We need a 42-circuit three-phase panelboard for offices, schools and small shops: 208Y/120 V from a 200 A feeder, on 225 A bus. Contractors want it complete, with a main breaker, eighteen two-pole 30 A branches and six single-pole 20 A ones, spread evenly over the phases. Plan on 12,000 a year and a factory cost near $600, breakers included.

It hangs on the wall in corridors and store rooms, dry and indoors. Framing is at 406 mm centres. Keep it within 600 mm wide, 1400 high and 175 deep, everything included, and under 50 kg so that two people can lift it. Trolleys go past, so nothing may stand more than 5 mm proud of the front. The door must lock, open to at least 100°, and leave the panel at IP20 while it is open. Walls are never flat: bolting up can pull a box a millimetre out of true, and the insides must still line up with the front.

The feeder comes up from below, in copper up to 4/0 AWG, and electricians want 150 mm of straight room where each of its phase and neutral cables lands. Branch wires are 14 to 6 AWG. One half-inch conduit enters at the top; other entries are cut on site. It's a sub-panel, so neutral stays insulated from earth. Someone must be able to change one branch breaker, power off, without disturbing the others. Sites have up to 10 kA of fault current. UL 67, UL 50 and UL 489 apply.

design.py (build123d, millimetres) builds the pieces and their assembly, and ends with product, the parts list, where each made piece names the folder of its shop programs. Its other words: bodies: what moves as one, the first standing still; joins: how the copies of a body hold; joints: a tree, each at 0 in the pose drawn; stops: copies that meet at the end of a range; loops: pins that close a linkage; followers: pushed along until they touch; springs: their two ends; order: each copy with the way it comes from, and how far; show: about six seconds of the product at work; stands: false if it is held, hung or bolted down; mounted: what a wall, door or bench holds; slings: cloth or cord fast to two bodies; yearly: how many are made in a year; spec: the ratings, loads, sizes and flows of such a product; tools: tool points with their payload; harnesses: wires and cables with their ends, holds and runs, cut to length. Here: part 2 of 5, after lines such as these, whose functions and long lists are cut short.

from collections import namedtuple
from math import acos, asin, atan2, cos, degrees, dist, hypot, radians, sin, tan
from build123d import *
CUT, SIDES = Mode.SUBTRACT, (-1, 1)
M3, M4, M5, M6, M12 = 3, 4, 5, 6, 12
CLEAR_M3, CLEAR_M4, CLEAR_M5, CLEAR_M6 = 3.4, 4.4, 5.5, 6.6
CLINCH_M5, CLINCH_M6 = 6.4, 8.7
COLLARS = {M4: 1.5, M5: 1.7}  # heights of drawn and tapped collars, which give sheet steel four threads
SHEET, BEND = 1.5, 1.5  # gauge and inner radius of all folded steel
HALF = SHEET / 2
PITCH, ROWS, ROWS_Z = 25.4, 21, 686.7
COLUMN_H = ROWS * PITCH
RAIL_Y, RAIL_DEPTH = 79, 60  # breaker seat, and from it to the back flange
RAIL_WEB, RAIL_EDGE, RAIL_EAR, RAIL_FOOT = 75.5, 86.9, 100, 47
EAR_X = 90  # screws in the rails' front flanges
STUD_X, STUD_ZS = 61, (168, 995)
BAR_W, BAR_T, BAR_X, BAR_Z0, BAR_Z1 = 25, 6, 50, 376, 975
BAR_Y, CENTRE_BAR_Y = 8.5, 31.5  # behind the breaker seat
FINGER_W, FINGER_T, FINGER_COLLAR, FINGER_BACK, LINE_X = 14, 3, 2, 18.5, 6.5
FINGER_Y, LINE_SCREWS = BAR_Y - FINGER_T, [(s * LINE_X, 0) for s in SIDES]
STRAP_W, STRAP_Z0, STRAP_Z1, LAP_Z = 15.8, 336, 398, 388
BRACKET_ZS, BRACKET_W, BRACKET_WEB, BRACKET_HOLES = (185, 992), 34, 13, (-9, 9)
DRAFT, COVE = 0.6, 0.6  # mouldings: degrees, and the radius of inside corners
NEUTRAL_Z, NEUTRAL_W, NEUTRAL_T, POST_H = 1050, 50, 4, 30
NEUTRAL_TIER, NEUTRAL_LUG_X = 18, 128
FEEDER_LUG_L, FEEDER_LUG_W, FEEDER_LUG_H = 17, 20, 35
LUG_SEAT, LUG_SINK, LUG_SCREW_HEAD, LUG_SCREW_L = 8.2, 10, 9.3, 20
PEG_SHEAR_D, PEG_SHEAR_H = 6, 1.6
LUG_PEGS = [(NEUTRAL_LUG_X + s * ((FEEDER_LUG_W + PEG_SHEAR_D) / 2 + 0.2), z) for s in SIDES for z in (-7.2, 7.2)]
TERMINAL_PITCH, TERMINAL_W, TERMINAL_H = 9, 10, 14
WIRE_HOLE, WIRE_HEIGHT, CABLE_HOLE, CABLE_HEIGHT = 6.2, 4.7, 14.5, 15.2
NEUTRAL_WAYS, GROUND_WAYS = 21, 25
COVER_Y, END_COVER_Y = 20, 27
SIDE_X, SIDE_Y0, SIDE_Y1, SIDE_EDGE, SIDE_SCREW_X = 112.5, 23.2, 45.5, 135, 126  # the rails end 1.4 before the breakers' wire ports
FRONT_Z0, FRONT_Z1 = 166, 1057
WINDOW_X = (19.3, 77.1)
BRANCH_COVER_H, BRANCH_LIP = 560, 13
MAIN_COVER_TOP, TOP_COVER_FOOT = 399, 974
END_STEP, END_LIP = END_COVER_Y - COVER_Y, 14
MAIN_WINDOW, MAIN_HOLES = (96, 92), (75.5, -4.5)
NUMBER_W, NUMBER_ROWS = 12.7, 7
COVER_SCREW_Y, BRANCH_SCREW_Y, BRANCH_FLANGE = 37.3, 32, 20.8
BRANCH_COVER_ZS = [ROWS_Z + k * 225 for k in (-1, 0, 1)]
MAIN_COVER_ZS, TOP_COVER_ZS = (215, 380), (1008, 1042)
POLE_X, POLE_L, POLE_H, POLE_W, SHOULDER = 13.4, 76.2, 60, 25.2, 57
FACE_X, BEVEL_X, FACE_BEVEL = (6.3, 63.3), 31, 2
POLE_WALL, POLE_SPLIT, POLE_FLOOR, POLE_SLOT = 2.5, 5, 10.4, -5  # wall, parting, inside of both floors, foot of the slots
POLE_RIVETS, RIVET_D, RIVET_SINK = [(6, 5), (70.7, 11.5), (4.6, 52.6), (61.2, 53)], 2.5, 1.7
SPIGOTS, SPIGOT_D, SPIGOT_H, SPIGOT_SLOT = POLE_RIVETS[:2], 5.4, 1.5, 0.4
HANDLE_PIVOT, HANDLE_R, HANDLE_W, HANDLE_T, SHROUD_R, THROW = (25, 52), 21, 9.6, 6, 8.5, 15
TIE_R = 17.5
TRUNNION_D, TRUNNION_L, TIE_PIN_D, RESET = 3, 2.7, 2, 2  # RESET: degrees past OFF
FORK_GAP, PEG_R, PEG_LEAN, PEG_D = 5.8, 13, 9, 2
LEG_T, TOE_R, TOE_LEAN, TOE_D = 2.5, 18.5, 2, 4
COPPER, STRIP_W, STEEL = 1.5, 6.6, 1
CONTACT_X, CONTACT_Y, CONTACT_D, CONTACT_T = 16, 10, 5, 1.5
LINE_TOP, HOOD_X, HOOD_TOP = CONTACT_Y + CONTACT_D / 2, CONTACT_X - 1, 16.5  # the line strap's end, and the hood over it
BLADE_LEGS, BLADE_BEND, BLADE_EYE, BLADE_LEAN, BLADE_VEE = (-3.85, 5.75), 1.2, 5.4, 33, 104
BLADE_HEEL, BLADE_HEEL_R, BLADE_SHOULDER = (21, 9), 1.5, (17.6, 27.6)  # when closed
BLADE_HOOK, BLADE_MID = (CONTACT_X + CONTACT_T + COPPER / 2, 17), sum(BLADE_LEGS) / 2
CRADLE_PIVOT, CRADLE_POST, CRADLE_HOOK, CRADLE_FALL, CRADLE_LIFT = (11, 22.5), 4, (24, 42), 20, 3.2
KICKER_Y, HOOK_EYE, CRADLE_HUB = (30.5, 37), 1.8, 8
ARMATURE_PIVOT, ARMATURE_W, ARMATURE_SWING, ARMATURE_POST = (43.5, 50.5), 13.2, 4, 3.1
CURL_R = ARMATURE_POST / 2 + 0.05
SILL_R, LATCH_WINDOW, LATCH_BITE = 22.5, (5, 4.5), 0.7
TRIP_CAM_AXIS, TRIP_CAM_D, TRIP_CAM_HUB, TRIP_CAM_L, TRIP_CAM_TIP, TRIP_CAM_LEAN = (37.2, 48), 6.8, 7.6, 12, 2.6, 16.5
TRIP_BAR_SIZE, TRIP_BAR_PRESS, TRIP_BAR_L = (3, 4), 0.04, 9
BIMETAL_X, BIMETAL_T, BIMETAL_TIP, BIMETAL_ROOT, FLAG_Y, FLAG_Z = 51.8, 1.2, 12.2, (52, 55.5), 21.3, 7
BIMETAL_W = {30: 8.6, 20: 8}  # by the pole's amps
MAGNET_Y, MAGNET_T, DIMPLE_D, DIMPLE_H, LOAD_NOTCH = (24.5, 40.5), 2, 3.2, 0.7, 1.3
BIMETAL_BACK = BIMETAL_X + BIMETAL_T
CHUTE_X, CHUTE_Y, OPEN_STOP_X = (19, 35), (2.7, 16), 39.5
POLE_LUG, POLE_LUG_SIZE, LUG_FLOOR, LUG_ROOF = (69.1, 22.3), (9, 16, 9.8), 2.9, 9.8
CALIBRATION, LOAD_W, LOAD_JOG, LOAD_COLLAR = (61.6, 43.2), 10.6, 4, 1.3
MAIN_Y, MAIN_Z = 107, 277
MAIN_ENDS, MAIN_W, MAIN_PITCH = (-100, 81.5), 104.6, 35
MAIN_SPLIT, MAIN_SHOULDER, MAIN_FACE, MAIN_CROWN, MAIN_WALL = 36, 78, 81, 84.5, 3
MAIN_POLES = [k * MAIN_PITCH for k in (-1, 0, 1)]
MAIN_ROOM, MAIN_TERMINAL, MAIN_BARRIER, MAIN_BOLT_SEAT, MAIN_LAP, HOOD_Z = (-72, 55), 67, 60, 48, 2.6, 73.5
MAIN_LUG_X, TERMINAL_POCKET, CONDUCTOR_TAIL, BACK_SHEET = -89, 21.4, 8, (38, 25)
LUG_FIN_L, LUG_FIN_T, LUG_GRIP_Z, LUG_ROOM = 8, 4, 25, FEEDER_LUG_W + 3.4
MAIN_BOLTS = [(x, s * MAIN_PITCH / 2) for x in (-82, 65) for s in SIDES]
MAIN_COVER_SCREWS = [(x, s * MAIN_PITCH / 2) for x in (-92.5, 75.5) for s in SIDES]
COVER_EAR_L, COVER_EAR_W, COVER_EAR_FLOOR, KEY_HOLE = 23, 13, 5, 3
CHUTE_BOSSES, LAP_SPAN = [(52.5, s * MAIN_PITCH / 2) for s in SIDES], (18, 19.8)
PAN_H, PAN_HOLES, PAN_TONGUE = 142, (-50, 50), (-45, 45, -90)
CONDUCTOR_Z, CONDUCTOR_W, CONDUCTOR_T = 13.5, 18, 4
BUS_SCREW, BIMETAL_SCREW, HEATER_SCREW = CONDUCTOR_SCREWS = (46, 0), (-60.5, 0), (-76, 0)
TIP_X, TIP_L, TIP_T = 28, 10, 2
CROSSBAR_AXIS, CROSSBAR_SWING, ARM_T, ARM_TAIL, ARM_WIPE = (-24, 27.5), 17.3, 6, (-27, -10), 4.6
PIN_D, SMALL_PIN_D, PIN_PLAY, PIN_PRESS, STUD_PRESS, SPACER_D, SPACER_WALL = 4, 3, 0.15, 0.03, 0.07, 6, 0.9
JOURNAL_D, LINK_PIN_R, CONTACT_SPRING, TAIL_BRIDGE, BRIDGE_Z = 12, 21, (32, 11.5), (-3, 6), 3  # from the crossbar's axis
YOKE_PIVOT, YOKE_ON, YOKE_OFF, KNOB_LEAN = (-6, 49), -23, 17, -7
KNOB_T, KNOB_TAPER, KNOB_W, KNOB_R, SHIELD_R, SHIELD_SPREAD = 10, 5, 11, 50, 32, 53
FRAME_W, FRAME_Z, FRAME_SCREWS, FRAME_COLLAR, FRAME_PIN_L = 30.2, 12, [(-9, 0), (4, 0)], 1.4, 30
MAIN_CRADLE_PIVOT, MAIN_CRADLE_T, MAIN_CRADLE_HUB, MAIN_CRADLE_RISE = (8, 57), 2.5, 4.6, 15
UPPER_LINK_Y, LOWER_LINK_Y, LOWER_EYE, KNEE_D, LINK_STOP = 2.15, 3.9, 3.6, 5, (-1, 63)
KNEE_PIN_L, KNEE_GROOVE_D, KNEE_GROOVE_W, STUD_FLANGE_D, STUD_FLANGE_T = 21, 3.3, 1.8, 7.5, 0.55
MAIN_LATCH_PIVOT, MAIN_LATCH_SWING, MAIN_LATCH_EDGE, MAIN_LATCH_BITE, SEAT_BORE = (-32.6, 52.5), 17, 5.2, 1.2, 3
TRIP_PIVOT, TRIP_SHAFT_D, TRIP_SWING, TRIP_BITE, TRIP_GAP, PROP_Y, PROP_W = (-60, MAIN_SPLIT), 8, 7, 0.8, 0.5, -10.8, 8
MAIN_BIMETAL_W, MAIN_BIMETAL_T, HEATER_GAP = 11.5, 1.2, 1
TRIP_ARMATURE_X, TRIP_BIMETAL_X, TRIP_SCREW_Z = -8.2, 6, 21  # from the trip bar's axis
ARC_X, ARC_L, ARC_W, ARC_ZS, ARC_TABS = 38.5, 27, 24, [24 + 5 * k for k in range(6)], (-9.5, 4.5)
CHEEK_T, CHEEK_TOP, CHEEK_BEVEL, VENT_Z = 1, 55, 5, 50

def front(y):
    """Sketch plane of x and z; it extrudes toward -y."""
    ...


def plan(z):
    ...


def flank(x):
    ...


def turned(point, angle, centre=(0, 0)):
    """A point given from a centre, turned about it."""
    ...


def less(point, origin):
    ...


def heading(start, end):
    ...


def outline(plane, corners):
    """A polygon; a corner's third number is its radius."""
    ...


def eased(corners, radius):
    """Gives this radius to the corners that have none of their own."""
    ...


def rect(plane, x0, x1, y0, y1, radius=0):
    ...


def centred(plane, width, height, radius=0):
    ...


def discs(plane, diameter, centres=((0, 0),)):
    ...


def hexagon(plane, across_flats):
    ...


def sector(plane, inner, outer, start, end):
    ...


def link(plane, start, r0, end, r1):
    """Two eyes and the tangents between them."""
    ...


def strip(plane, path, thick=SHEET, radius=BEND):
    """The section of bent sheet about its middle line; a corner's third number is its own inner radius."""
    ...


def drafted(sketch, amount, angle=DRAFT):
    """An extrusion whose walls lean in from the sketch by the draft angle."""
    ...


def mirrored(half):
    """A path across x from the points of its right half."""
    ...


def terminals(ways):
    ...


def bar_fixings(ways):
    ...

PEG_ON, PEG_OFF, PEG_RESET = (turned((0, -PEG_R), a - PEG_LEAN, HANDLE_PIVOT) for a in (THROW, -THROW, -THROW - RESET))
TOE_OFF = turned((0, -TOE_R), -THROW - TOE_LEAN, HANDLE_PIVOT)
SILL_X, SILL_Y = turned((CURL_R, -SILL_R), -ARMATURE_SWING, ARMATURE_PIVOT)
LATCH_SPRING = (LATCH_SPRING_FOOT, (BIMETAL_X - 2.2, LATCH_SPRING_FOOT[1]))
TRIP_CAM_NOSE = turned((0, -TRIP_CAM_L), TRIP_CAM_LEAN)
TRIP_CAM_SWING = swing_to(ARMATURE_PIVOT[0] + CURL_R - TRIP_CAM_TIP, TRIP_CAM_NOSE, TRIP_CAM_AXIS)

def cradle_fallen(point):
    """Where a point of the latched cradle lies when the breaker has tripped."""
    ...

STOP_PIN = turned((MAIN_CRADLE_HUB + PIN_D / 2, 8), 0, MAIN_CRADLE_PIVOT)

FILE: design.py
def make_centre_strap():
    y = CENTRE_BAR_Y - BAR_Y - 2 * BAR_T
    with BuildPart() as strap:
        extrude(strip(flank(0), [(0, STRAP_Z0 - LAP_Z), (0, -27), (y, -13), (y, STRAP_Z1 - LAP_Z)], BAR_T, 7.5), STRAP_W / 2, both=True)
        extrude(discs(front(y), CLEAR_M6), BAR_T, both=True, mode=CUT)
        extrude(discs(front(0), M6, [(0, MAIN_Z + MAIN_TERMINAL - LAP_Z)]), BAR_T, both=True, mode=CUT)
    return strap.part


def make_main_pan():
    floor, web = MAIN_Y - RAIL_Y, RAIL_WEB - 3
    with BuildPart() as pan:
        extrude(strip(plan(0), mirrored([(web, floor + HALF), (web, -HALF), (RAIL_EAR, -HALF)])), PAN_H / 2, both=True)
        extrude(rect(front(floor), *PAN_TONGUE, 0, 3), -SHEET)
        extrude(discs(front(0), CLEAR_M5, [(s * EAR_X, z) for s in SIDES for z in PAN_HOLES]), SHEET, mode=CUT)
        collars = [(y, x) for x, y in MAIN_BOLTS]  # drawn and tapped
        extrude(discs(front(floor + SHEET), M4 + SHEET, collars), -COLLARS[M4])
        extrude(discs(front(floor), M4, collars), -SHEET - COLLARS[M4], mode=CUT)
    return pan.part


def make_bracket():
    """Z bracket from a rail's ear forward to the dead front."""
    top, web = SIDE_Y1 - RAIL_Y, BRACKET_WEB
    with BuildPart() as bracket:
        extrude(strip(plan(0), [(-10, -HALF), (web, -HALF), (web, top + HALF), (SIDE_EDGE - EAR_X, top + HALF)]), BRACKET_W / 2, both=True)
        extrude(discs(front(0), CLEAR_M5, [(0, z) for z in BRACKET_HOLES]), SHEET, mode=CUT)
        extrude(discs(front(top), CLINCH_M5, [(SIDE_SCREW_X - EAR_X, 0)]), -SHEET, mode=CUT)
    return bracket.part


# ---- Neutral and ground

def make_neutral_post():
    with BuildPart() as post:
        extrude(discs(plan(0), 24), 3)
        add(drafted(discs(plan(3), 13.5), POST_H - 3, 1))
        for size in ((22, 4), (4, 22)):
            add(drafted(centred(plan(3), *size), POST_H - 3, 1))
        add(drafted(discs(plan(0), 4), 12.5), mode=CUT)
        add(drafted(discs(plan(POST_H), 4), -13), mode=CUT)
    return post.part


def make_neutral_plate():
    """Four half-sheared pegs keep the feeder lug from turning."""
    with BuildPart() as plate:
        extrude(rect(front(0), -110, NEUTRAL_LUG_X + 25, -NEUTRAL_W / 2, NEUTRAL_W / 2, 3), -NEUTRAL_T)
        extrude(discs(front(0), CLEAR_M5, [(-STUD_X, 0), (STUD_X, 0), (NEUTRAL_LUG_X, 0)]), -NEUTRAL_T, mode=CUT)
        extrude(discs(front(0), CLEAR_M5, [(x, s * NEUTRAL_TIER) for x in bar_fixings(NEUTRAL_WAYS) for s in SIDES]), -NEUTRAL_T, mode=CUT)
        extrude(discs(front(0), PEG_SHEAR_D, LUG_PEGS), PEG_SHEAR_H)
        extrude(discs(front(NEUTRAL_T), PEG_SHEAR_D, LUG_PEGS), PEG_SHEAR_H, mode=CUT)
    return plate.part


def plain_bar(ways):
    with BuildPart() as bar:
        extrude(rect(flank(0), -TERMINAL_H, 0, -TERMINAL_W / 2, TERMINAL_W / 2), bar_fixings(ways)[1] + 7, both=True)
        extrude(discs(front(0), CLEAR_M5, [(x, 0) for x in bar_fixings(ways)]), TERMINAL_H, mode=CUT)
    return bar.part


def terminal_bar(ways):
    with BuildPart() as bar:
        add(plain_bar(ways))
        extrude(discs(plan(0), WIRE_HOLE, [(x, -WIRE_HEIGHT) for x in terminals(ways)]), TERMINAL_W, both=True, mode=CUT)  # 14 to 6 AWG
        extrude(discs(front(-WIRE_HEIGHT), M6, [(x, 0) for x in terminals(ways)]), TERMINAL_H, mode=CUT)
    return bar.part


def make_neutral_riser():
    return plain_bar(NEUTRAL_WAYS)


def make_neutral_bar():
    return terminal_bar(NEUTRAL_WAYS)


def make_ground_bar():
    return terminal_bar(GROUND_WAYS)


def make_feeder_lug():
    """Takes one cable to 4/0 AWG under an M12 set screw at 20 N m; a countersunk screw, reached through that thread, holds it down."""
    with BuildPart() as lug:
        extrude(rect(flank(0), -FEEDER_LUG_W / 2, FEEDER_LUG_W / 2, 0, FEEDER_LUG_H), FEEDER_LUG_L / 2, both=True)
        extrude(discs(flank(0), CABLE_HOLE, [(0, CABLE_HEIGHT)]), FEEDER_LUG_L, both=True, mode=CUT)
        extrude(discs(plan(CABLE_HEIGHT), M12), FEEDER_LUG_H, mode=CUT)
        with Locations((0, 0, LUG_SEAT)):
            CounterSinkHole(CLEAR_M5 / 2, LUG_SINK / 2, counter_sink_angle=90)
    return lug.part


# ---- Dead front

def make_right_side_rail():
    """The branch cover is screwed into its collars, which also earth it."""
    collars = [(BRANCH_SCREW_Y - SIDE_Y1, z - FRONT_Z0) for z in BRANCH_COVER_ZS]
    with BuildPart() as rail:
        extrude(strip(plan(0), [(HALF, SIDE_Y0 - SIDE_Y1), (HALF, -HALF), (SIDE_EDGE - SIDE_X, -HALF)]), FRONT_Z1 - FRONT_Z0)
        extrude(discs(flank(0), M4 + SHEET, collars), -COLLARS[M4])
        extrude(discs(flank(SHEET), M4, collars), -SHEET - COLLARS[M4], mode=CUT)
        extrude(discs(flank(0), CLEAR_M4, [(COVER_SCREW_Y - SIDE_Y1, z - FRONT_Z0) for z in MAIN_COVER_ZS + TOP_COVER_ZS]), SHEET, mode=CUT)
        extrude(discs(front(0), CLEAR_M5, [(SIDE_SCREW_X - SIDE_X, z - FRONT_Z0) for z in BRACKET_ZS]), SHEET, mode=CUT)
    return rail.part


def make_left_side_rail():
    with BuildPart() as rail:
        add(make_right_side_rail())
        mirror(about=Plane.YZ, mode=Mode.REPLACE)
    return rail.part


def make_branch_cover():
    """A channel over the side rails with two windows; its end lips slope back to the other covers."""
    x, z, lip = SIDE_X + SHEET + HALF, BRANCH_COVER_H / 2, END_COVER_Y - COVER_Y - HALF - 0.1
    with BuildPart() as cover:
        extrude(strip(plan(0), mirrored([(x, HALF), (x, BRANCH_FLANGE)])), z - 2, both=True)
        extrude(strip(flank(0), [(lip, -z - BRANCH_LIP), (HALF, -z), (HALF, z), (lip, z + BRANCH_LIP)]), SIDE_X - 0.5, both=True)
        for s in SIDES:
            extrude(rect(front(0), s * WINDOW_X[0], s * WINDOW_X[1], -COLUMN_H / 2 - 0.3, COLUMN_H / 2 + 0.3), -SHEET, mode=CUT)
        extrude(discs(flank(0), CLEAR_M4, [(BRANCH_SCREW_Y - COVER_Y, z - ROWS_Z) for z in BRANCH_COVER_ZS]), x + 1, both=True, mode=CUT)
    return cover.part


def end_cover(inner, outer, screws):
    """A channel between the side rails, whose outer end (z = 0) steps forward and runs on behind the end strip."""
    x, way = SIDE_X - HALF, 1 if outer > inner else -1
    step = [(HALF, -way * END_LIP), (HALF, 0), (HALF - END_STEP, way * END_STEP), (HALF - END_STEP, way * (END_STEP + END_LIP))]
    collars = [(COVER_SCREW_Y - END_COVER_Y, z - outer) for z in screws]  # drawn and tapped
    with BuildPart() as cover:
        extrude(strip(plan(-2 * way), mirrored([(x, HALF), (x, SIDE_Y1 - END_COVER_Y)])), inner - outer + 2 * way)
        extrude(strip(flank(0), step), SIDE_X - SHEET - BEND - 0.2, both=True)
        for s in SIDES:
            extrude(discs(flank(s * (SIDE_X - SHEET)), M4 + SHEET, collars), -s * COLLARS[M4])
        extrude(discs(flank(0), M4, collars), SIDE_X, both=True, mode=CUT)
    return cover.part


def make_top_cover():
    return end_cover(TOP_COVER_FOOT, FRONT_Z1, TOP_COVER_ZS)


def make_main_panel():
    (w, h), z = MAIN_WINDOW, MAIN_Z - FRONT_Z0
    with BuildPart() as cover:
        add(end_cover(MAIN_COVER_TOP, FRONT_Z0, MAIN_COVER_ZS))
        extrude(rect(front(0), -w / 2, w / 2, z - h / 2, z + h / 2), -SHEET, mode=CUT)
        extrude(discs(front(0), 7, [(s * MAIN_HOLES[0], z + MAIN_HOLES[1]) for s in SIDES]), -SHEET, mode=CUT)  # for a handle lock
    return cover.part


def make_number_strip():
    with BuildPart() as numbers:
        extrude(centred(front(0), NUMBER_W - 0.7, NUMBER_ROWS * PITCH - 1), 0.5)
    return numbers.part


# Current: line strap, contacts, blade, braid, bimetal, load strap, lug.
# One spring of 26 N, between the blade's legs, pulls the blade onto the handle's fork and the cradle onto the armature's sill.
# At ON it presses the contacts with 2.6 N. They stay shut until the peg crosses the spring, 15 degrees from ON, and then fly open by 17;
# they snap shut 24 degrees from OFF. Both snaps come before the handle's own dead centre, so a handle that is let go runs home.
# A welded blade meets the cradle's tab 19 degrees from ON, and is prised off.
# When bimetal or magnet draws the armature, the cradle falls and takes the spring across the peg, even if the handle is held; from half way
# its tab kicks the blade, and its hump turns the trip cam. The handle then goes to the middle; pushed past OFF, its toe relatches the cradle.

POLE_OUTLINE = eased([(0, 0, 1), (73.7, 0), (73.7, -1.7), (70.7, -1.7), (70.7, -4.2), (POLE_L, -4.2, 1),  # hook for the rail's flange
                      (POLE_L, 41, 1), (65.5, 41, 0), (65.5, SHOULDER), (FACE_X[1], SHOULDER), (FACE_X[1], POLE_H),
                      (FACE_X[0], POLE_H), (FACE_X[0], SHOULDER), (0, SHOULDER, 1)], 0.5)
POLE_CEILING, POLE_END = POLE_H - POLE_WALL, POLE_L - POLE_WALL
LINE_SLOT = (CONTACT_X - CONTACT_T - COPPER - 0.12, CONTACT_X - CONTACT_T + 0.12)
ROOT_SLOT = (BIMETAL_X - 0.1, BIMETAL_BACK + COPPER + 0.1)
VENT_TOP = 6.5
SEAM_LIP, SEAM_LIP_H = (48.5, 58.3, BIMETAL_ROOT[1] + 0.5, POLE_H - 1.8), 4  # laps the seam over the live root: 8.5 from there to the face
POLE_ROOM = eased([(POLE_WALL, HOOD_TOP), (HOOD_X, HOOD_TOP), (HOOD_X, LINE_TOP + 0.5, 0.5),  # keeps the line side 7 through air from the cradle, which is on the load side
                   (LINE_SLOT[0], LINE_TOP + 0.5, 0.5), (LINE_SLOT[0], POLE_WALL, 0),  # backs the fixed contact
                   *[(x + dx, y, 0.5) for x in (CHUTE_X[0] - 2.1, CHUTE_X[1] + 0.3) for dx, y in ((0, POLE_WALL), (0, 4), (1.8, 4), (1.8, POLE_WALL))],
                   (POLE_END, POLE_WALL, 0), (POLE_END, VENT_TOP, 0), (OPEN_STOP_X, VENT_TOP, 2),  # vent channel
                   (OPEN_STOP_X, cradle_fallen((OPEN_STOP_X, SILL_Y - 0.3))[1]), cradle_fallen((41.7, SILL_Y - 0.06)),  # stops blade and cradle, and screens the trip unit
                   (41.4, 8.7), (65.5, 8.7), (65.5, 19.7), (62, 19.7), (62, 38.5), (59.9, 38.5), (59.9, 49), (ROOT_SLOT[1], BIMETAL_ROOT[0] + 1.2),
                   (ROOT_SLOT[1], SEAM_LIP[2], 0.5), (ROOT_SLOT[0], SEAM_LIP[2], 0.5), (ROOT_SLOT[0], BIMETAL_ROOT[0]),  # grips the bimetal's root
                   (51.1, 50), (51.1, 41.5), (47, 41.5), (47, POLE_CEILING), (8.8, POLE_CEILING), (8.8, 48.5, 2), (POLE_WALL, 48.5)], 1)
POLE_POCKETS = [(POLE_WALL, 10, 9.5, 14), (67.8, POLE_END, 15.5, 20)]
TRUNNION_PAD = (HANDLE_PIVOT[0] - 4.5, HANDLE_PIVOT[0] + 4.5, HANDLE_PIVOT[1] - 4.5)
GUIDE_RIB = (CHUTE_X[0] - 2, OPEN_STOP_X + 1, CHUTE_Y[1] + 0.2, CHUTE_Y[1] + 3)  # guides the blade, roofs the arc chamber and holds the chute down


def bearing_pad(x0, x1, y, z):
    """A pad that runs up into the pole's ceiling."""
    return rect(plan(z), x0, x1, y, POLE_CEILING + 1.6, 1.5)


def pole_block(way):
    """The outside of the case (way -1) or the cover (1), drafted from the parting; the face is bevelled from the handle outward."""
    outside = way * POLE_W / 2
    bevel = [(POLE_H, outside), (POLE_H - FACE_BEVEL, outside), (POLE_H, outside - way * FACE_BEVEL)]
    with BuildPart() as block:
        add(drafted(outline(plan(POLE_SPLIT), POLE_OUTLINE), outside - POLE_SPLIT))
        extrude(discs(plan(outside), 4.8, POLE_RIVETS), -way * RIVET_SINK, mode=CUT)
        extrude(outline(flank(BEVEL_X), bevel), POLE_L, dir=(1, 0, 0), mode=CUT)
    return block.part


def pole_shell(way):
    """The walls and pads that case and cover share."""
    outside, floor, curl = way * POLE_W / 2, way * POLE_FLOOR, way * (ARMATURE_W / 2 + 0.15)
    with BuildPart() as shell:
        add(pole_block(way))
        for room in (outline(plan(POLE_SPLIT), POLE_ROOM), *(rect(plan(POLE_SPLIT), *pocket, 1) for pocket in POLE_POCKETS)):
            add(drafted(room, floor - POLE_SPLIT), mode=CUT)
        add(drafted(discs(plan(floor), 8.5, [CRADLE_PIVOT]), way * (HALF + 0.1) - floor))
        add(drafted(bearing_pad(TRIP_CAM_AXIS[0] - 4.5, ARMATURE_PIVOT[0] + 5.5, TRIP_CAM_AXIS[1] - 4.5, floor), curl - floor))
        add(drafted(discs(plan(outside), TRIP_CAM_D, [TRIP_CAM_AXIS]), curl - outside, -DRAFT), mode=CUT)
    return shell.part


def rivet_holes(way):
    return drafted(discs(plan(way * POLE_W / 2), RIVET_D + 0.1, POLE_RIVETS), POLE_SPLIT - way * (POLE_W / 2 + SPIGOT_H), -DRAFT)


def make_pole_case():
    (x, y), (long, high, _), deep = POLE_LUG, POLE_LUG_SIZE, POLE_SLOT - POLE_SPLIT
    (screw_x, screw_y), (seat_x, seat_y), leg = CALIBRATION, LATCH_SPRING[1], -HANDLE_W / 2 - LEG_T - 0.2
    throat = [turned((s * (HANDLE_T / 2 + 0.1), r), THROW if s < 0 else -THROW - RESET, HANDLE_PIVOT) for s, r in ((1, 4), (1, 12), (-1, 12), (-1, 4))]
    with BuildPart() as case:
        add(pole_shell(-1))
        add(drafted(bearing_pad(*TRUNNION_PAD, -POLE_FLOOR), POLE_FLOOR + leg))
        extrude(discs(plan(leg), TRUNNION_D + 0.2, [HANDLE_PIVOT]), -TRUNNION_L, mode=CUT)
        extrude(discs(plan(HALF), CRADLE_POST, [CRADLE_PIVOT]), -SHEET - 0.1)
        add(drafted(discs(plan(-ARMATURE_W / 2 - 0.2), ARMATURE_POST, [ARMATURE_PIVOT]), ARMATURE_W, DRAFT / 2))
        add(drafted(rect(plan(-POLE_FLOOR), *GUIDE_RIB, 1), POLE_FLOOR + POLE_SLOT))
        add(drafted(discs(plan(POLE_SPLIT), 2 * SHROUD_R + 0.6, [HANDLE_PIVOT]), deep), mode=CUT)
        add(drafted(outline(plan(POLE_SPLIT), throat), deep), mode=CUT)  # its ends stop the handle
        for *slot, foot in ((*LINE_SLOT, -1, 3, POLE_SLOT),
                            (POLE_END - 1, POLE_L + 1, POLE_WALL, VENT_TOP, POLE_SLOT),  # vent
                            (x - long / 2 - 0.15, x + long / 2 + 0.15, y - 0.15, y + high + 0.15, POLE_SLOT),  # lug
                            (x - 3.3, x + 3.3, y + high - 1, y + high + 4, -3.3),  # its screw
                            (x, POLE_L + 1, y + LUG_FLOOR + COPPER - 0.2, y + LUG_ROOF + 0.2, -3.5),  # wire entry
                            (61, x, y + LUG_FLOOR - 0.1, y + LUG_FLOOR + COPPER + 0.1, LOAD_NOTCH - STRIP_W / 2 - 0.3),  # the load strap's notch
                            (screw_x - 3, screw_x + 1, screw_y - 1.7, screw_y + 1.7, -1.7),  # calibration screw
                            (screw_x - 0.12, screw_x + 1.85, screw_y - 3.1, screw_y + 3.1, -3),  # holds its head both ways
                            (screw_x, screw_x + 5, screw_y - 1.3, screw_y + 1.3, -1.25),  # way for its key
                            (*SEAM_LIP, POLE_SPLIT - SEAM_LIP_H - 0.2),
                            (46, seat_x + 0.07, seat_y - 1.9, seat_y + 1.9, -1.8)):  # latch spring
            add(drafted(rect(plan(POLE_SPLIT), *slot), foot - POLE_SPLIT), mode=CUT)
        extrude(discs(plan(POLE_SPLIT), SPIGOT_D + 0.1, SPIGOTS[:1]), -SPIGOT_H - 0.2, mode=CUT)
        with BuildSketch(plan(POLE_SPLIT)), Locations(SPIGOTS[1]):  # a slot, since case and cover do not shrink quite alike
            SlotCenterToCenter(SPIGOT_SLOT, SPIGOT_D + 0.1, heading(*SPIGOTS))
        extrude(amount=-SPIGOT_H - 0.2, mode=CUT)
        add(rivet_holes(-1), mode=CUT)
    return case.part


def make_pole_cover():
    """Two spigots locate it on the case. One rib keeps the blade on its peg, and one guides its foot."""
    (seat_x, seat_y), (lip_x0, lip_x1, lip_y0, lip_y1) = LATCH_SPRING[1], SEAM_LIP
    with BuildPart() as cover:
        add(pole_shell(1))
        add(drafted(bearing_pad(*TRUNNION_PAD, POLE_FLOOR), POLE_SPLIT - POLE_FLOOR))
        extrude(discs(plan(POLE_SPLIT), TRUNNION_D + 0.2, [HANDLE_PIVOT]), TRUNNION_L, mode=CUT)
        for rib in (GUIDE_RIB, (PEG_RESET[0] - 2, PEG_ON[0] + 2, PEG_ON[1], PEG_ON[1] + 3)):
            add(drafted(rect(plan(POLE_FLOOR), *rib, 1), BLADE_LEGS[1] + COPPER / 2 + 0.4 - POLE_FLOOR))
        extrude(rect(plan(POLE_SPLIT), 47.3, seat_x - 0.2, seat_y - 1.6, seat_y + 1.6), -2.9)  # keeps the latch spring
        add(drafted(rect(plan(POLE_SPLIT), lip_x0 + 0.1, lip_x1 - 0.1, lip_y0 + 0.1, lip_y1 - 0.1), -SEAM_LIP_H))
        extrude(discs(plan(POLE_SPLIT), SPIGOT_D, SPIGOTS), -SPIGOT_H)
        add(rivet_holes(1), mode=CUT)
    return cover.part


def make_pole_handle():
    """Origin on its trunnions, upright. Its fork straddles cradle and spring and carries the blade; the toe of its leg resets the cradle."""
    side, peg = HANDLE_W / 2, turned((0, -PEG_R), -PEG_LEAN)
    with BuildPart() as handle:
        for s in SIDES:
            extrude(link(plan(s * FORK_GAP / 2), (0, 0), 3.6, peg, PEG_D / 2), s * (HANDLE_W - FORK_GAP) / 2)
        extrude(discs(plan(side), PEG_D, [peg]), COPPER + 0.4)
        chamfer(handle.edges().sort_by(Axis.Z)[-1], 0.3)
        add(drafted(rect(plan(-side), -HANDLE_T / 2, HANDLE_T / 2, 0, HANDLE_R, 1.2), HANDLE_W))
        add(drafted(sector(plan(-side), 3, SHROUD_R, 28, 152), HANDLE_W))  # shuts the throat
        add(drafted(discs(plan(-side), 8), HANDLE_W))
        extrude(link(plan(-side), (0, 0), 4.5, turned((0, -TOE_R), -TOE_LEAN), TOE_D / 2), -LEG_T)
        extrude(discs(plan(-side - LEG_T), TRUNNION_D), -TRUNNION_L)
        extrude(discs(plan(side), TRUNNION_D), TRUNNION_L)
        add(drafted(discs(plan(side), TIE_PIN_D + 0.1, [(0, TIE_R)]), -HANDLE_W, -DRAFT), mode=CUT)
    return handle.part


def make_handle_tie():
    """Origin in its middle. It is riveted between the two handles of a two-pole breaker."""
    half = (POLE_W - HANDLE_W) / 2
    with BuildPart() as tie:
        add(drafted(centred(plan(0), HANDLE_T - 0.3, 6.4, 1), half))
        extrude(discs(plan(0), TIE_PIN_D - 0.03), half, mode=CUT)
        mirror(about=Plane.XY)
    return tie.part


def make_blade():
    """Origin on the handle's peg, closed. A channel, whose web carries the contact and the spring's hook.

    One leg has an eye for the peg; the other rocks in a vee on the handle's second prong, and the cradle kicks its shoulder.
    """
    (web, hook), (heel, foot), (low, high), seat = less(BLADE_HOOK, PEG_ON), less(BLADE_HEEL, PEG_ON), BLADE_LEGS, PEG_D / 2 + 0.075
    root, heel, foot = web + COPPER / 2 + BLADE_BEND, heel + BLADE_HEEL_R, foot - BLADE_HEEL_R
    shank = [(root, hook + 6, 1), (root, foot), (heel, foot, BLADE_HEEL_R), (heel, foot + 3, 2), (heel + 2.8, hook + 5, 8)]
    apex, eye = seat / sin(radians(BLADE_VEE / 2)), BLADE_EYE / 2
    horn = [(eye, -0.2, 0.5), ((apex - 0.2) * tan(radians(BLADE_VEE / 2)), -0.2, 0.5)]
    vee = [(*turned((x, y), -BLADE_LEAN), r) for x, y, r in [*horn, (0, -apex, seat), *mirrored(horn)[:2]]]
    with BuildPart() as blade:
        extrude(outline(plan(low), [*shank, *vee, (-3, -4.6, 3), (*less(BLADE_SHOULDER, PEG_ON), 1)]), COPPER / 2, both=True)
        extrude(outline(plan(high), [*shank, *(turned((s * eye, 0), -BLADE_LEAN / 3) for s in (1, -1))]), COPPER / 2, both=True)
        extrude(discs(plan(high), BLADE_EYE + 0.2), COPPER / 2, both=True)
        extrude(discs(plan(high), 2 * seat), COPPER / 2, both=True, mode=CUT)
        extrude(strip(front(foot), [(root + 1, high), (web, high), (web, low), (root + 1, low)], COPPER, BLADE_BEND), foot - hook - 2)
        extrude(discs(flank(web), HOOK_EYE, [(hook - HOOK_EYE / 2, BLADE_MID)]), COPPER, both=True, mode=CUT)
    return blade.part


def make_cradle(grinding_stock=0):
    """Origin on its post. The spring hangs from the eye, and the nose rests on the armature's sill with 6.6 N; both are bare there, and greased.

    The handle resets it by the tab, which is also the blade's kicker. The hump on its back drives the trip cam.
    """
    nose, sole, eye = SILL_X + LATCH_BITE, SILL_Y - grinding_stock, CRADLE_HOOK[1] - SHEET - 0.1
    tab = TOE_OFF[0] - TOE_D / 2 - HALF - CRADLE_PIVOT[0]
    root = CRADLE_PIVOT[0] + tab - HALF - BEND - 0.3
    cam = turned(TRIP_CAM_NOSE, TRIP_CAM_SWING, TRIP_CAM_AXIS)
    hump = [(*turned((dist(CRADLE_PIVOT, cam) - TRIP_CAM_TIP, 0), heading(CRADLE_PIVOT, cam) + CRADLE_FALL + a, CRADLE_PIVOT), 3) for a in (-4.5, 3.5)]
    body = [(7, CRADLE_PIVOT[1]), (root, CRADLE_PIVOT[1]), (root, 42, 1.5), (20.5, 42, 2), (23.3, eye, 2), (30, eye, 3), (35.3, sole, 1.5), (nose, sole),
            (nose - 0.3, SILL_Y + 2.3, 0.8), (39.2, 32.2, 2), (36.7, 37.8, 4), *hump, (12, 46.8, 4), (7, 42, 4)]
    with BuildPart() as cradle:
        extrude(outline(plan(0), [less(p, CRADLE_PIVOT) for p in body]), HALF, both=True)
        extrude(discs(plan(0), CRADLE_HUB), HALF, both=True)
        extrude(strip(front(KICKER_Y[0] - CRADLE_PIVOT[1]), [(0, 0), (tab, 0), (tab, -HANDLE_W / 2 - LEG_T)]), KICKER_Y[0] - KICKER_Y[1])
        extrude(discs(plan(0), CRADLE_POST + 0.2), HALF, both=True, mode=CUT)
        extrude(discs(plan(0), HOOK_EYE, [turned((0, HOOK_EYE / 2), 0, less(CRADLE_HOOK, CRADLE_PIVOT))]), HALF, both=True, mode=CUT)
    return cradle.part


def make_armature():
    """Origin on its post, drawn up to the magnet. The window latches the cradle; the hook rests on the bimetal's back.

    At rest the sill lies straight under the post, so that only friction and the latch spring hold it: 30 N mm, and 54 if it has run dry.
    """
    leg, side, sill, (high, wide) = CURL_R + STEEL / 2, ARMATURE_W / 2, -SILL_R, LATCH_WINDOW
    back, tip = turned(less((BIMETAL_BACK, BIMETAL_TIP), ARMATURE_PIVOT), ARMATURE_SWING)
    hook, foot = back + STEEL / 2, tip - 1.7
    half = [(foot - 1, 2.5), (sill - 8, 2.5, 2), (sill - 4, side, 2), (side, side)]
    with BuildPart() as armature:
        extrude(strip(plan(0), [(leg, 0), (leg, foot), (hook, foot), (hook, foot + 4.5)], STEEL, STEEL), side, both=True)
        extrude(outline(flank(0), [(y, -z, *r) for y, z, *r in half] + half[::-1]), 2 * hook, mode=Mode.INTERSECT)
        extrude(sector(plan(0), CURL_R, CURL_R + STEEL, 0, 285), side, both=True)
        extrude(rect(flank(leg), sill, sill + high, -wide / 2, wide / 2, 0.5), STEEL, both=True, mode=CUT)
    return armature.part


def make_trip_cam():
    """Origin on its axis. Its paddle hangs between the cradle's hump and the armature, 0.9 clear; its journals shut the holes in both walls.

    The sockets in their ends are parallel, so that they grip the trip bar right from the mouth; a step at their foot keeps it in.
    """
    floor, socket = (POLE_W - TRIP_BAR_L) / 2 - 0.3, [size - TRIP_BAR_PRESS for size in TRIP_BAR_SIZE]
    with BuildPart() as cam:
        add(drafted(link(plan(0), (0, 0), TRIP_CAM_TIP, TRIP_CAM_NOSE, TRIP_CAM_TIP), 2))
        add(drafted(discs(plan(0), TRIP_CAM_HUB), ARMATURE_W / 2))
        add(drafted(discs(plan(ARMATURE_W / 2), TRIP_CAM_D), (POLE_W - ARMATURE_W) / 2 - 0.2))
        extrude(centred(plan(floor), *socket), TRIP_BAR_L, mode=CUT)
        add(drafted(discs(plan(floor), socket[0] - 0.2), 1 - floor), mode=CUT)
        mirror(about=Plane.XY)
    return cam.part


def make_trip_bar():
    """Origin in its middle. It keys both cams of a two-pole breaker together: the cradle that falls first unlatches the other pole.

    Against a dry latch (43 N mm), bar and cams twist by 0.4 degrees; after the journals' play the cams have 1.8 to spare.
    """
    with BuildPart() as bar:
        extrude(centred(plan(0), *TRIP_BAR_SIZE), TRIP_BAR_L / 2, both=True)
    return bar.part


def make_line_strap():
    """Its neck sits in the case's wall; its tab bolts to the connector."""
    x, y, end, side = sum(LINE_SLOT) / 2, COPPER / 2 - FINGER_Y, 1 - POLE_X, 6.2
    with BuildPart() as strap:
        extrude(strip(plan(0), [(x, LINE_TOP), (x, y), (end, y)], COPPER), side, both=True)
        fillet(strap.edges().filter_by(Axis.Y).group_by(Axis.X)[0] + strap.edges().filter_by(Axis.X).group_by(Axis.Y)[-1], 2)
        for s in SIDES:
            extrude(rect(flank(x), -0.3, POLE_WALL + 0.4, s * (POLE_SPLIT - 0.2), s * 8, 0.5), COPPER, both=True, mode=CUT)
        extrude(discs(front(y), CLEAR_M5, [(LINE_X - POLE_X, 0)]), COPPER, both=True, mode=CUT)
    return strap.part


def make_contact():
    """Origin on its face."""
    with BuildPart() as contact:
        extrude(discs(plan(0), CONTACT_D), CONTACT_T)
        chamfer(contact.edges().sort_by(Axis.Z)[0], 0.3)
    return contact.part


def make_arc_chute():
    """A steel U round the contacts' path, which draws the arc down toward the vent and cools it."""
    z, high = POLE_FLOOR - STEEL / 2 - 0.1, CHUTE_Y[1] - CHUTE_Y[0]
    with BuildPart() as chute:
        extrude(strip(flank(0), [(high, -z), (STEEL / 2, -z), (STEEL / 2, z), (high, z)], STEEL, STEEL), CHUTE_X[1] - CHUTE_X[0])
        fillet(chute.edges().filter_by(Axis.Z).group_by(Axis.Y)[-1], 1.5)
    return chute.part


def bimetal_strip(amps):
    """Hangs from the load strap and bends toward it; the braid is welded on the flag near its free end.

    It gives 1.0 at the rating and 1.85 at 135% (80 K). The latch takes 1.2, and the strip's own flexing 0.1 to 0.2.
    The braid's arch pushes with 1.6 N at most, the same all along that stroke, so that calibration takes it out.
    In a short circuit it reaches 450 C at 380 kA2s (30 A) or 185 (20 A); at 10 kA, with the 1.2 m of wire of UL 489, the pole lets through 220 or 155 at most.
    """
    x, z, side = BIMETAL_T / 2, FLAG_Z - BIMETAL_T / 2, BIMETAL_W[amps] / 2
    with BuildPart() as bimetal:
        extrude(rect(flank(0), BIMETAL_TIP, BIMETAL_ROOT[1], -side, side, 0.5), BIMETAL_T)
        extrude(strip(front(FLAG_Y), [(x, 0), (x, z), (7, z)], BIMETAL_T, BIMETAL_T), 2.5, both=True)
        for face, mode in ((BIMETAL_T, Mode.ADD), (0, CUT)):
            add(drafted(discs(flank(face), DIMPLE_D, [(MAGNET_Y[1] - 3.5, 0)]), DIMPLE_H, 45), mode=mode)
    return bimetal.part


def make_bimetal():
    return bimetal_strip(30)


def make_narrow_bimetal():
    return bimetal_strip(20)


def make_magnet():
    """A soft-iron U round the bimetal, whose current magnetises it: from 400 to 500 A it draws the armature flat onto its legs.

    It is welded on the bimetal's dimple, and so stands off while the strip bends.
    """
    z, back, tips = (ARMATURE_W - MAGNET_T) / 2, DIMPLE_H + MAGNET_T / 2, ARMATURE_PIVOT[0] + CURL_R + STEEL + 0.02 - BIMETAL_BACK
    with BuildPart() as magnet:
        extrude(strip(front(MAGNET_Y[0]), [(tips, -z), (back, -z), (back, z), (tips, z)], MAGNET_T, MAGNET_T / 2), MAGNET_Y[0] - MAGNET_Y[1])
        fillet(magnet.edges().filter_by(Axis.Z).group_by(Axis.X)[0], MAGNET_T / 2)
    return magnet.part

def make_load_strap():
    """It bridges from the bimetal's slot to a notch that hooks the lug's wall. The calibration screw in its collar bows it either way, and so tilts the bimetal."""
    root, y, side = BIMETAL_BACK + COPPER / 2, POLE_LUG[1] + LUG_FLOOR + COPPER / 2, LOAD_W / 2
    x, end = root + LOAD_JOG, POLE_LUG[0] + POLE_LUG_SIZE[0] / 2 - 0.1
    with BuildPart() as strap:
        extrude(strip(plan(0), [(root, BIMETAL_ROOT[1]), (root, BIMETAL_ROOT[0]), (x, BIMETAL_ROOT[0] - 3), (x, y), (end, y)], COPPER), side, both=True)
        for s in SIDES:
            extrude(rect(front(y), x + 3.5, end + 2, s * STRIP_W / 2, s * 8, 0.8), COPPER, both=True, mode=CUT)
        extrude(rect(front(y), x + 3.5, POLE_LUG[0] - POLE_LUG_SIZE[0] / 2, LOAD_NOTCH - STRIP_W / 2, -8, 0.5), COPPER, both=True, mode=CUT)
        extrude(discs(flank(x), M3 + COPPER, [(CALIBRATION[1], 0)]), -COPPER / 2 - LOAD_COLLAR)
        extrude(discs(flank(x), M3, [(CALIBRATION[1], 0)]), 2 * COPPER, both=True, mode=CUT)
    return strap.part


def make_pole_lug():
    """A collar round the load strap, for 14 to 6 AWG."""
    (long, high, wide), side = POLE_LUG_SIZE, STRIP_W / 2 + 0.4
    with BuildPart() as lug:
        extrude(rect(flank(0), 0, high, -wide / 2, wide / 2, 0.8), long / 2, both=True)
        extrude(outline(flank(0), [(LUG_FLOOR, -side, 0.4), (LUG_ROOF, -side, 0.5), (LUG_ROOF, side, 0.5), (LUG_FLOOR, side, 0.4)]), long, both=True, mode=CUT)
        extrude(discs(front(high), M6), high - LUG_ROOF, mode=CUT)
    return lug.part


# Current: feeder lug, lug conductor (the heater), shunt, arm, contacts, bus conductor, strap.
# Two springs pull the toggle's knee toward the yoke's top, each with 70 N at OFF, 145 N at most and 115 N at ON; the handle takes 27 N.
# Where the toggle snaps it puts 1590 N mm on the crossbar at contact touch, against 1260 from the three arms' preload of 8 N, so it never rests there.
# At ON the toggle stands 2 short of straight, and each contact has 18 N from its own spring and 2.5 of wipe, 15 N and 1.6 once the pins' play is
# taken up; at OFF the gap is 13. The cradle's tail lifts the latch with 110 N, which leaves 15 N on the trip bar; that turns with
# 80 to 145 N mm. When a bimetal or a magnet (from 1500 to 2700 A) turns it, the cradle rises and folds the toggle, even if the handle is held;
# the handle then goes to the middle. Pushed past OFF, its pin presses the tail under the latch again.
# If a contact has welded, the yoke's toes land on the crossbar's posts, and the handle stops 7 degrees short of OFF.

COVER_ENDS, MAIN_CEILING = [x + s * MAIN_WALL for s, x in zip(SIDES, MAIN_ROOM)], MAIN_SHOULDER - MAIN_WALL
CONDUCTOR_SLOT, BEARING_SPAN = CONDUCTOR_W / 2 + 0.4, MAIN_PITCH / 2 + MAIN_WALL
HEATER_X = TRIP_PIVOT[0] + TRIP_BIMETAL_X + MAIN_BIMETAL_T + HEATER_GAP
LATCH_LEDGE, LATCH_TONGUE, LATCH_BORE = MAIN_CRADLE_PIVOT[1], TRIP_PIVOT[0] - TRIP_BITE / 2 - MAIN_LATCH_PIVOT[0], SMALL_PIN_D + 0.1
LATCH_LANDS = [(x - 2.5, x + 2.5, y - 9.5, y + 9.5) for x, y in ((LATCH_TONGUE, PROP_Y), (MAIN_LATCH_EDGE, 0))]
FRAME_SEATS = {SPACER_D - STUD_PRESS: [YOKE_PIVOT], PIN_D - PIN_PRESS: [MAIN_CRADLE_PIVOT, STOP_PIN], SMALL_PIN_D - PIN_PRESS: [MAIN_LATCH_PIVOT]}
KNEE_HALF = [(KNEE_D / 2, LOWER_LINK_Y - HALF - 0.1), (PIN_D / 2, LOWER_LINK_Y - HALF - 0.1),
             (PIN_D / 2, KNEE_PIN_L / 2 - 0.3), (PIN_D / 2 - 0.3, KNEE_PIN_L / 2), (0, KNEE_PIN_L / 2)]
KNEE_PIN = [(r, -z) for r, z in KNEE_HALF[::-1]] + KNEE_HALF
YOKE_STUD = [(0, -3.2), (PIN_D / 2 - 0.2, -3.2), (PIN_D / 2, -3), (PIN_D / 2, -SHEET), (SPACER_D / 2 - 0.15, -SHEET), (SPACER_D / 2, 0.15 - SHEET),
             (SPACER_D / 2, 0), (STUD_FLANGE_D / 2, 0), (STUD_FLANGE_D / 2, STUD_FLANGE_T), (0, STUD_FLANGE_T)]


def main_rooms():
    """The three pole rooms at the parting, less the bosses that locate the chutes."""
    with BuildSketch(plan(MAIN_SPLIT)) as rooms:
        with Locations((sum(MAIN_ROOM) / 2, 0)):
            Rectangle(MAIN_ROOM[1] - MAIN_ROOM[0], MAIN_W - 2 * MAIN_WALL)
            with GridLocations(0, MAIN_PITCH, 1, 2):
                Rectangle(COVER_ENDS[1] - COVER_ENDS[0], MAIN_WALL, mode=CUT)
        with Locations(*CHUTE_BOSSES):
            Rectangle(8.4, 7, mode=CUT)
        fillet(rooms.vertices(), 1)
    return rooms.sketch


def wall_laps(play):
    """Tongues along the base's two inner walls, which locate the cover and lengthen the creepage path between the poles."""
    before, behind = (CROSSBAR_AXIS[0] + s * (JOURNAL_D / 2 + 0.3) for s in SIDES)
    with BuildPart() as laps:
        for start, end in ((MAIN_ROOM[0] + 2, before), (behind, CHUTE_BOSSES[0][0] - 5.4)):
            extrude(rect(plan(MAIN_SPLIT), start - play, end + play, LAP_SPAN[0] - play, LAP_SPAN[1]), MAIN_LAP + 2 * play)
        mirror(about=Plane.XZ)
    return laps.part


def frame_screw_wells():
    """The heads of the frame's screws are live, so they are sunk and covered by the back sheet."""
    return drafted(discs(plan(0), 8.8, FRAME_SCREWS), FRAME_Z - MAIN_WALL)


def back_sheet_outline(play):
    x, (long, wide) = sum(x for x, _ in FRAME_SCREWS) / 2, (size / 2 + play for size in BACK_SHEET)
    return rect(plan(0), x - long, x + long, -wide, wide, 3)


def make_back_sheet():
    with BuildPart() as sheet:
        extrude(back_sheet_outline(0), CHEEK_T)
    return sheet.part


def lug_fins(height):
    """They stand on the ends of the two inner barriers, and keep the feeder lugs 31.8 apart over the surface (UL 489)."""
    return [fin for s in SIDES for fin in drafted(
        rect(plan(MAIN_SPLIT), MAIN_ENDS[0] - LUG_FIN_L, MAIN_ENDS[0] + 2, *((s * MAIN_PITCH + k * LUG_FIN_T) / 2 for k in SIDES), 1), height - MAIN_SPLIT)]


def base_block():
    """The outside of the base, with the holes that are cored from its seat."""
    with BuildPart() as block:
        add(drafted(rect(plan(MAIN_SPLIT), *MAIN_ENDS, -MAIN_W / 2, MAIN_W / 2, 1.5), -MAIN_SPLIT))
        add(lug_fins(0))
        add(frame_screw_wells(), mode=CUT)
        extrude(back_sheet_outline(0.2), CHEEK_T + 0.1, mode=CUT)
        add(drafted(discs(plan(MAIN_SPLIT), CLEAR_M4, MAIN_BOLTS), -MAIN_SPLIT, -DRAFT), mode=CUT)
    return block.part


def make_main_base():
    """The barriers at its ends keep the lugs from turning, and the phases 19.1 apart through air."""
    floor, (journal_x, journal_z), seat, pocket = plan(MAIN_WALL), CROSSBAR_AXIS, JOURNAL_D / 2 + 0.1, TERMINAL_POCKET / 2
    with BuildPart() as base:
        add(base_block())
        add(drafted(main_rooms(), MAIN_WALL - MAIN_SPLIT), mode=CUT)
        for s in SIDES:  # the inner walls are thicker than the cover's, to carry the laps
            add(drafted(rect(plan(MAIN_SPLIT), MAIN_ROOM[0] - 1, CHUTE_BOSSES[0][0], *(s * y for y in LAP_SPAN)), 1 - MAIN_SPLIT, -DRAFT))
        for s, wall, end, sole in zip(SIDES, COVER_ENDS, MAIN_ENDS, (CONDUCTOR_Z, MAIN_WALL)):  # the high floor under the lugs ties the barriers' roots
            add(drafted(rect(plan(MAIN_SPLIT), wall + 0.8 * s, end, -MAIN_W / 2, MAIN_W / 2, 1.5), MAIN_BARRIER - MAIN_SPLIT))
            for y in MAIN_POLES:  # terminal pockets, and the conductors' ways into them
                add(drafted(rect(plan(MAIN_BARRIER), wall - 0.6 * s, 2 * end, y - pocket, y + pocket, COVE), sole - MAIN_BARRIER), mode=CUT)
                add(drafted(rect(plan(MAIN_SPLIT), wall - 5 * s, wall + 2 * s, y - CONDUCTOR_SLOT, y + CONDUCTOR_SLOT), CONDUCTOR_Z - MAIN_SPLIT), mode=CUT)
        add(lug_fins(MAIN_BARRIER))
        for y in MAIN_POLES:  # the barriers grip only the lugs' feet, so that no surface leads from lug to lug over their tops
            add(drafted(rect(plan(MAIN_BARRIER), COVER_ENDS[0] + 0.6, 2 * MAIN_ENDS[0], y - LUG_ROOM / 2, y + LUG_ROOM / 2, COVE), LUG_GRIP_Z - MAIN_BARRIER), mode=CUT)
        for y in MAIN_POLES:  # seats of the conductors, and traps for the lugs' washers and nuts
            screws, trap = [(x, y + dy) for x, dy in CONDUCTOR_SCREWS], Plane((MAIN_LUG_X, y, CONDUCTOR_Z))
            for rib in (discs(floor, 8.4, screws[:2]), rect(floor, TIP_X - 2, TIP_X + 2, y - 10, y + 10, 1.5)):
                add(drafted(rib, CONDUCTOR_Z - MAIN_WALL))
            add(drafted(discs(plan(CONDUCTOR_Z), 3.6, screws), 2 - CONDUCTOR_Z), mode=CUT)
            add(drafted(discs(trap, M5_WASHER[0] + 0.5), -M5_WASHER[3] - 0.2), mode=CUT)
            add(drafted(hexagon(trap, NUTS[M5][0] + 0.3), -M5_WASHER[3] - NUTS[M5][1] - 0.1), mode=CUT)
            add(drafted(discs(trap, CLEAR_M5 + 0.2), MAIN_WALL - CONDUCTOR_Z), mode=CUT)
        add(drafted(rect(floor, 21, ARC_X - ARC_L / 2 - 1.2, 2 - MAIN_W / 2, MAIN_W / 2 - 2), 7))  # stops the chutes
        for x, y in FRAME_SCREWS:
            add(drafted(rect(floor, x - 1.5, x + 1.5, -MAIN_PITCH / 2, MAIN_PITCH / 2), FRAME_Z - MAIN_WALL))
        add(drafted(link(floor, FRAME_SCREWS[0], 7, FRAME_SCREWS[1], 7), FRAME_Z - MAIN_WALL))
        add(frame_screw_wells(), mode=CUT)
        extrude(discs(plan(FRAME_Z), CLEAR_M4, FRAME_SCREWS), -MAIN_WALL, mode=CUT)
        add(drafted(rect(plan(journal_z), journal_x - seat, journal_x + seat, -BEARING_SPAN, BEARING_SPAN), MAIN_SPLIT - journal_z, -DRAFT), mode=CUT)
        extrude(discs(front(0), 2 * seat, [CROSSBAR_AXIS]), BEARING_SPAN, both=True, mode=CUT)
        extrude(discs(front(0), TRIP_SHAFT_D + 0.3, [TRIP_PIVOT]), BEARING_SPAN, both=True, mode=CUT)
        add(drafted(discs(plan(MAIN_SPLIT), CLEAR_M4, MAIN_BOLTS), MAIN_BOLT_SEAT - MAIN_SPLIT, -DRAFT), mode=CUT)
        add(drafted(discs(plan(MAIN_BARRIER), 7.6, MAIN_BOLTS), MAIN_BOLT_SEAT - MAIN_BARRIER), mode=CUT)  # screen the earthed heads from the lugs
        add(drafted(discs(plan(MAIN_BARRIER), 3.1, MAIN_COVER_SCREWS), -12), mode=CUT)
        add(wall_laps(0))
        extrude(centred(Plane((TRIP_PIVOT[0], 0, MAIN_SPLIT)), TRIP_SHAFT_D + 0.5, 2 * BEARING_SPAN), MAIN_LAP, mode=CUT)
    return base.part


def knob_face(side, radius):
    """A point on one of the main handle's two tapered faces."""
    return turned((side * (KNOB_T / 2 - (radius - SHIELD_R) * tan(radians(KNOB_TAPER))), radius), KNOB_LEAN)


def throat(z):
    """The cover's opening at one height. Its ends stop the handle."""
    ends, side = [], KNOB_W / 2 + 0.3 + (z - HOOD_Z) * tan(radians(DRAFT))
    for s, angle in ((-1, YOKE_OFF + RESET), (1, YOKE_ON)):
        root_x, root_z = turned(knob_face(s, SHIELD_R), angle, YOKE_PIVOT)
        ends.append(root_x - (z - root_z) * tan(radians(angle + KNOB_LEAN + s * KNOB_TAPER)))
    return rect(plan(z), *ends, -side, side)


def cover_ears(reach):
    """Their plan on the base's barriers, out to this far from the cover's ends."""
    with BuildSketch(plan(MAIN_BARRIER)) as ears:
        with Locations(*[(wall + s * (reach / 2 - 1), 0) for s, wall in zip(SIDES, COVER_ENDS)]), GridLocations(0, MAIN_PITCH, 1, 2):
            Rectangle(reach + 2, COVER_EAR_W)
    return ears.sketch


def cover_block():
    """The outside of the cover, with what is cored from its face. Its screws lie outside the pole rooms, sunk 10.6 behind the dead front."""
    w, h = MAIN_WINDOW
    with BuildPart() as block:
        add(drafted(rect(plan(MAIN_SPLIT), *COVER_ENDS, -MAIN_W / 2, MAIN_W / 2, 1.5), MAIN_SHOULDER - MAIN_SPLIT))
        add(drafted(centred(plan(MAIN_SHOULDER), h - 1, w - 1, 1), MAIN_FACE - MAIN_SHOULDER, 2))
        add(drafted(centred(plan(MAIN_FACE), h - 2, 32, 1), MAIN_CROWN - MAIN_FACE, 8))
        loft([throat(HOOD_Z), throat(MAIN_CROWN)], mode=CUT)
        add(drafted(cover_ears(COVER_EAR_L), MAIN_SHOULDER - MAIN_BARRIER))
        add(drafted(cover_ears(0.4), MAIN_SPLIT - MAIN_BARRIER))
        for diameter, centres, floor in ((7.6, MAIN_BOLTS, 0), (3.7, MAIN_COVER_SCREWS, 0), (7.2, MAIN_COVER_SCREWS, COVER_EAR_FLOOR)):
            add(drafted(discs(plan(MAIN_BARRIER + floor), diameter, centres), MAIN_SHOULDER - MAIN_BARRIER, -DRAFT), mode=CUT)
    return block.part
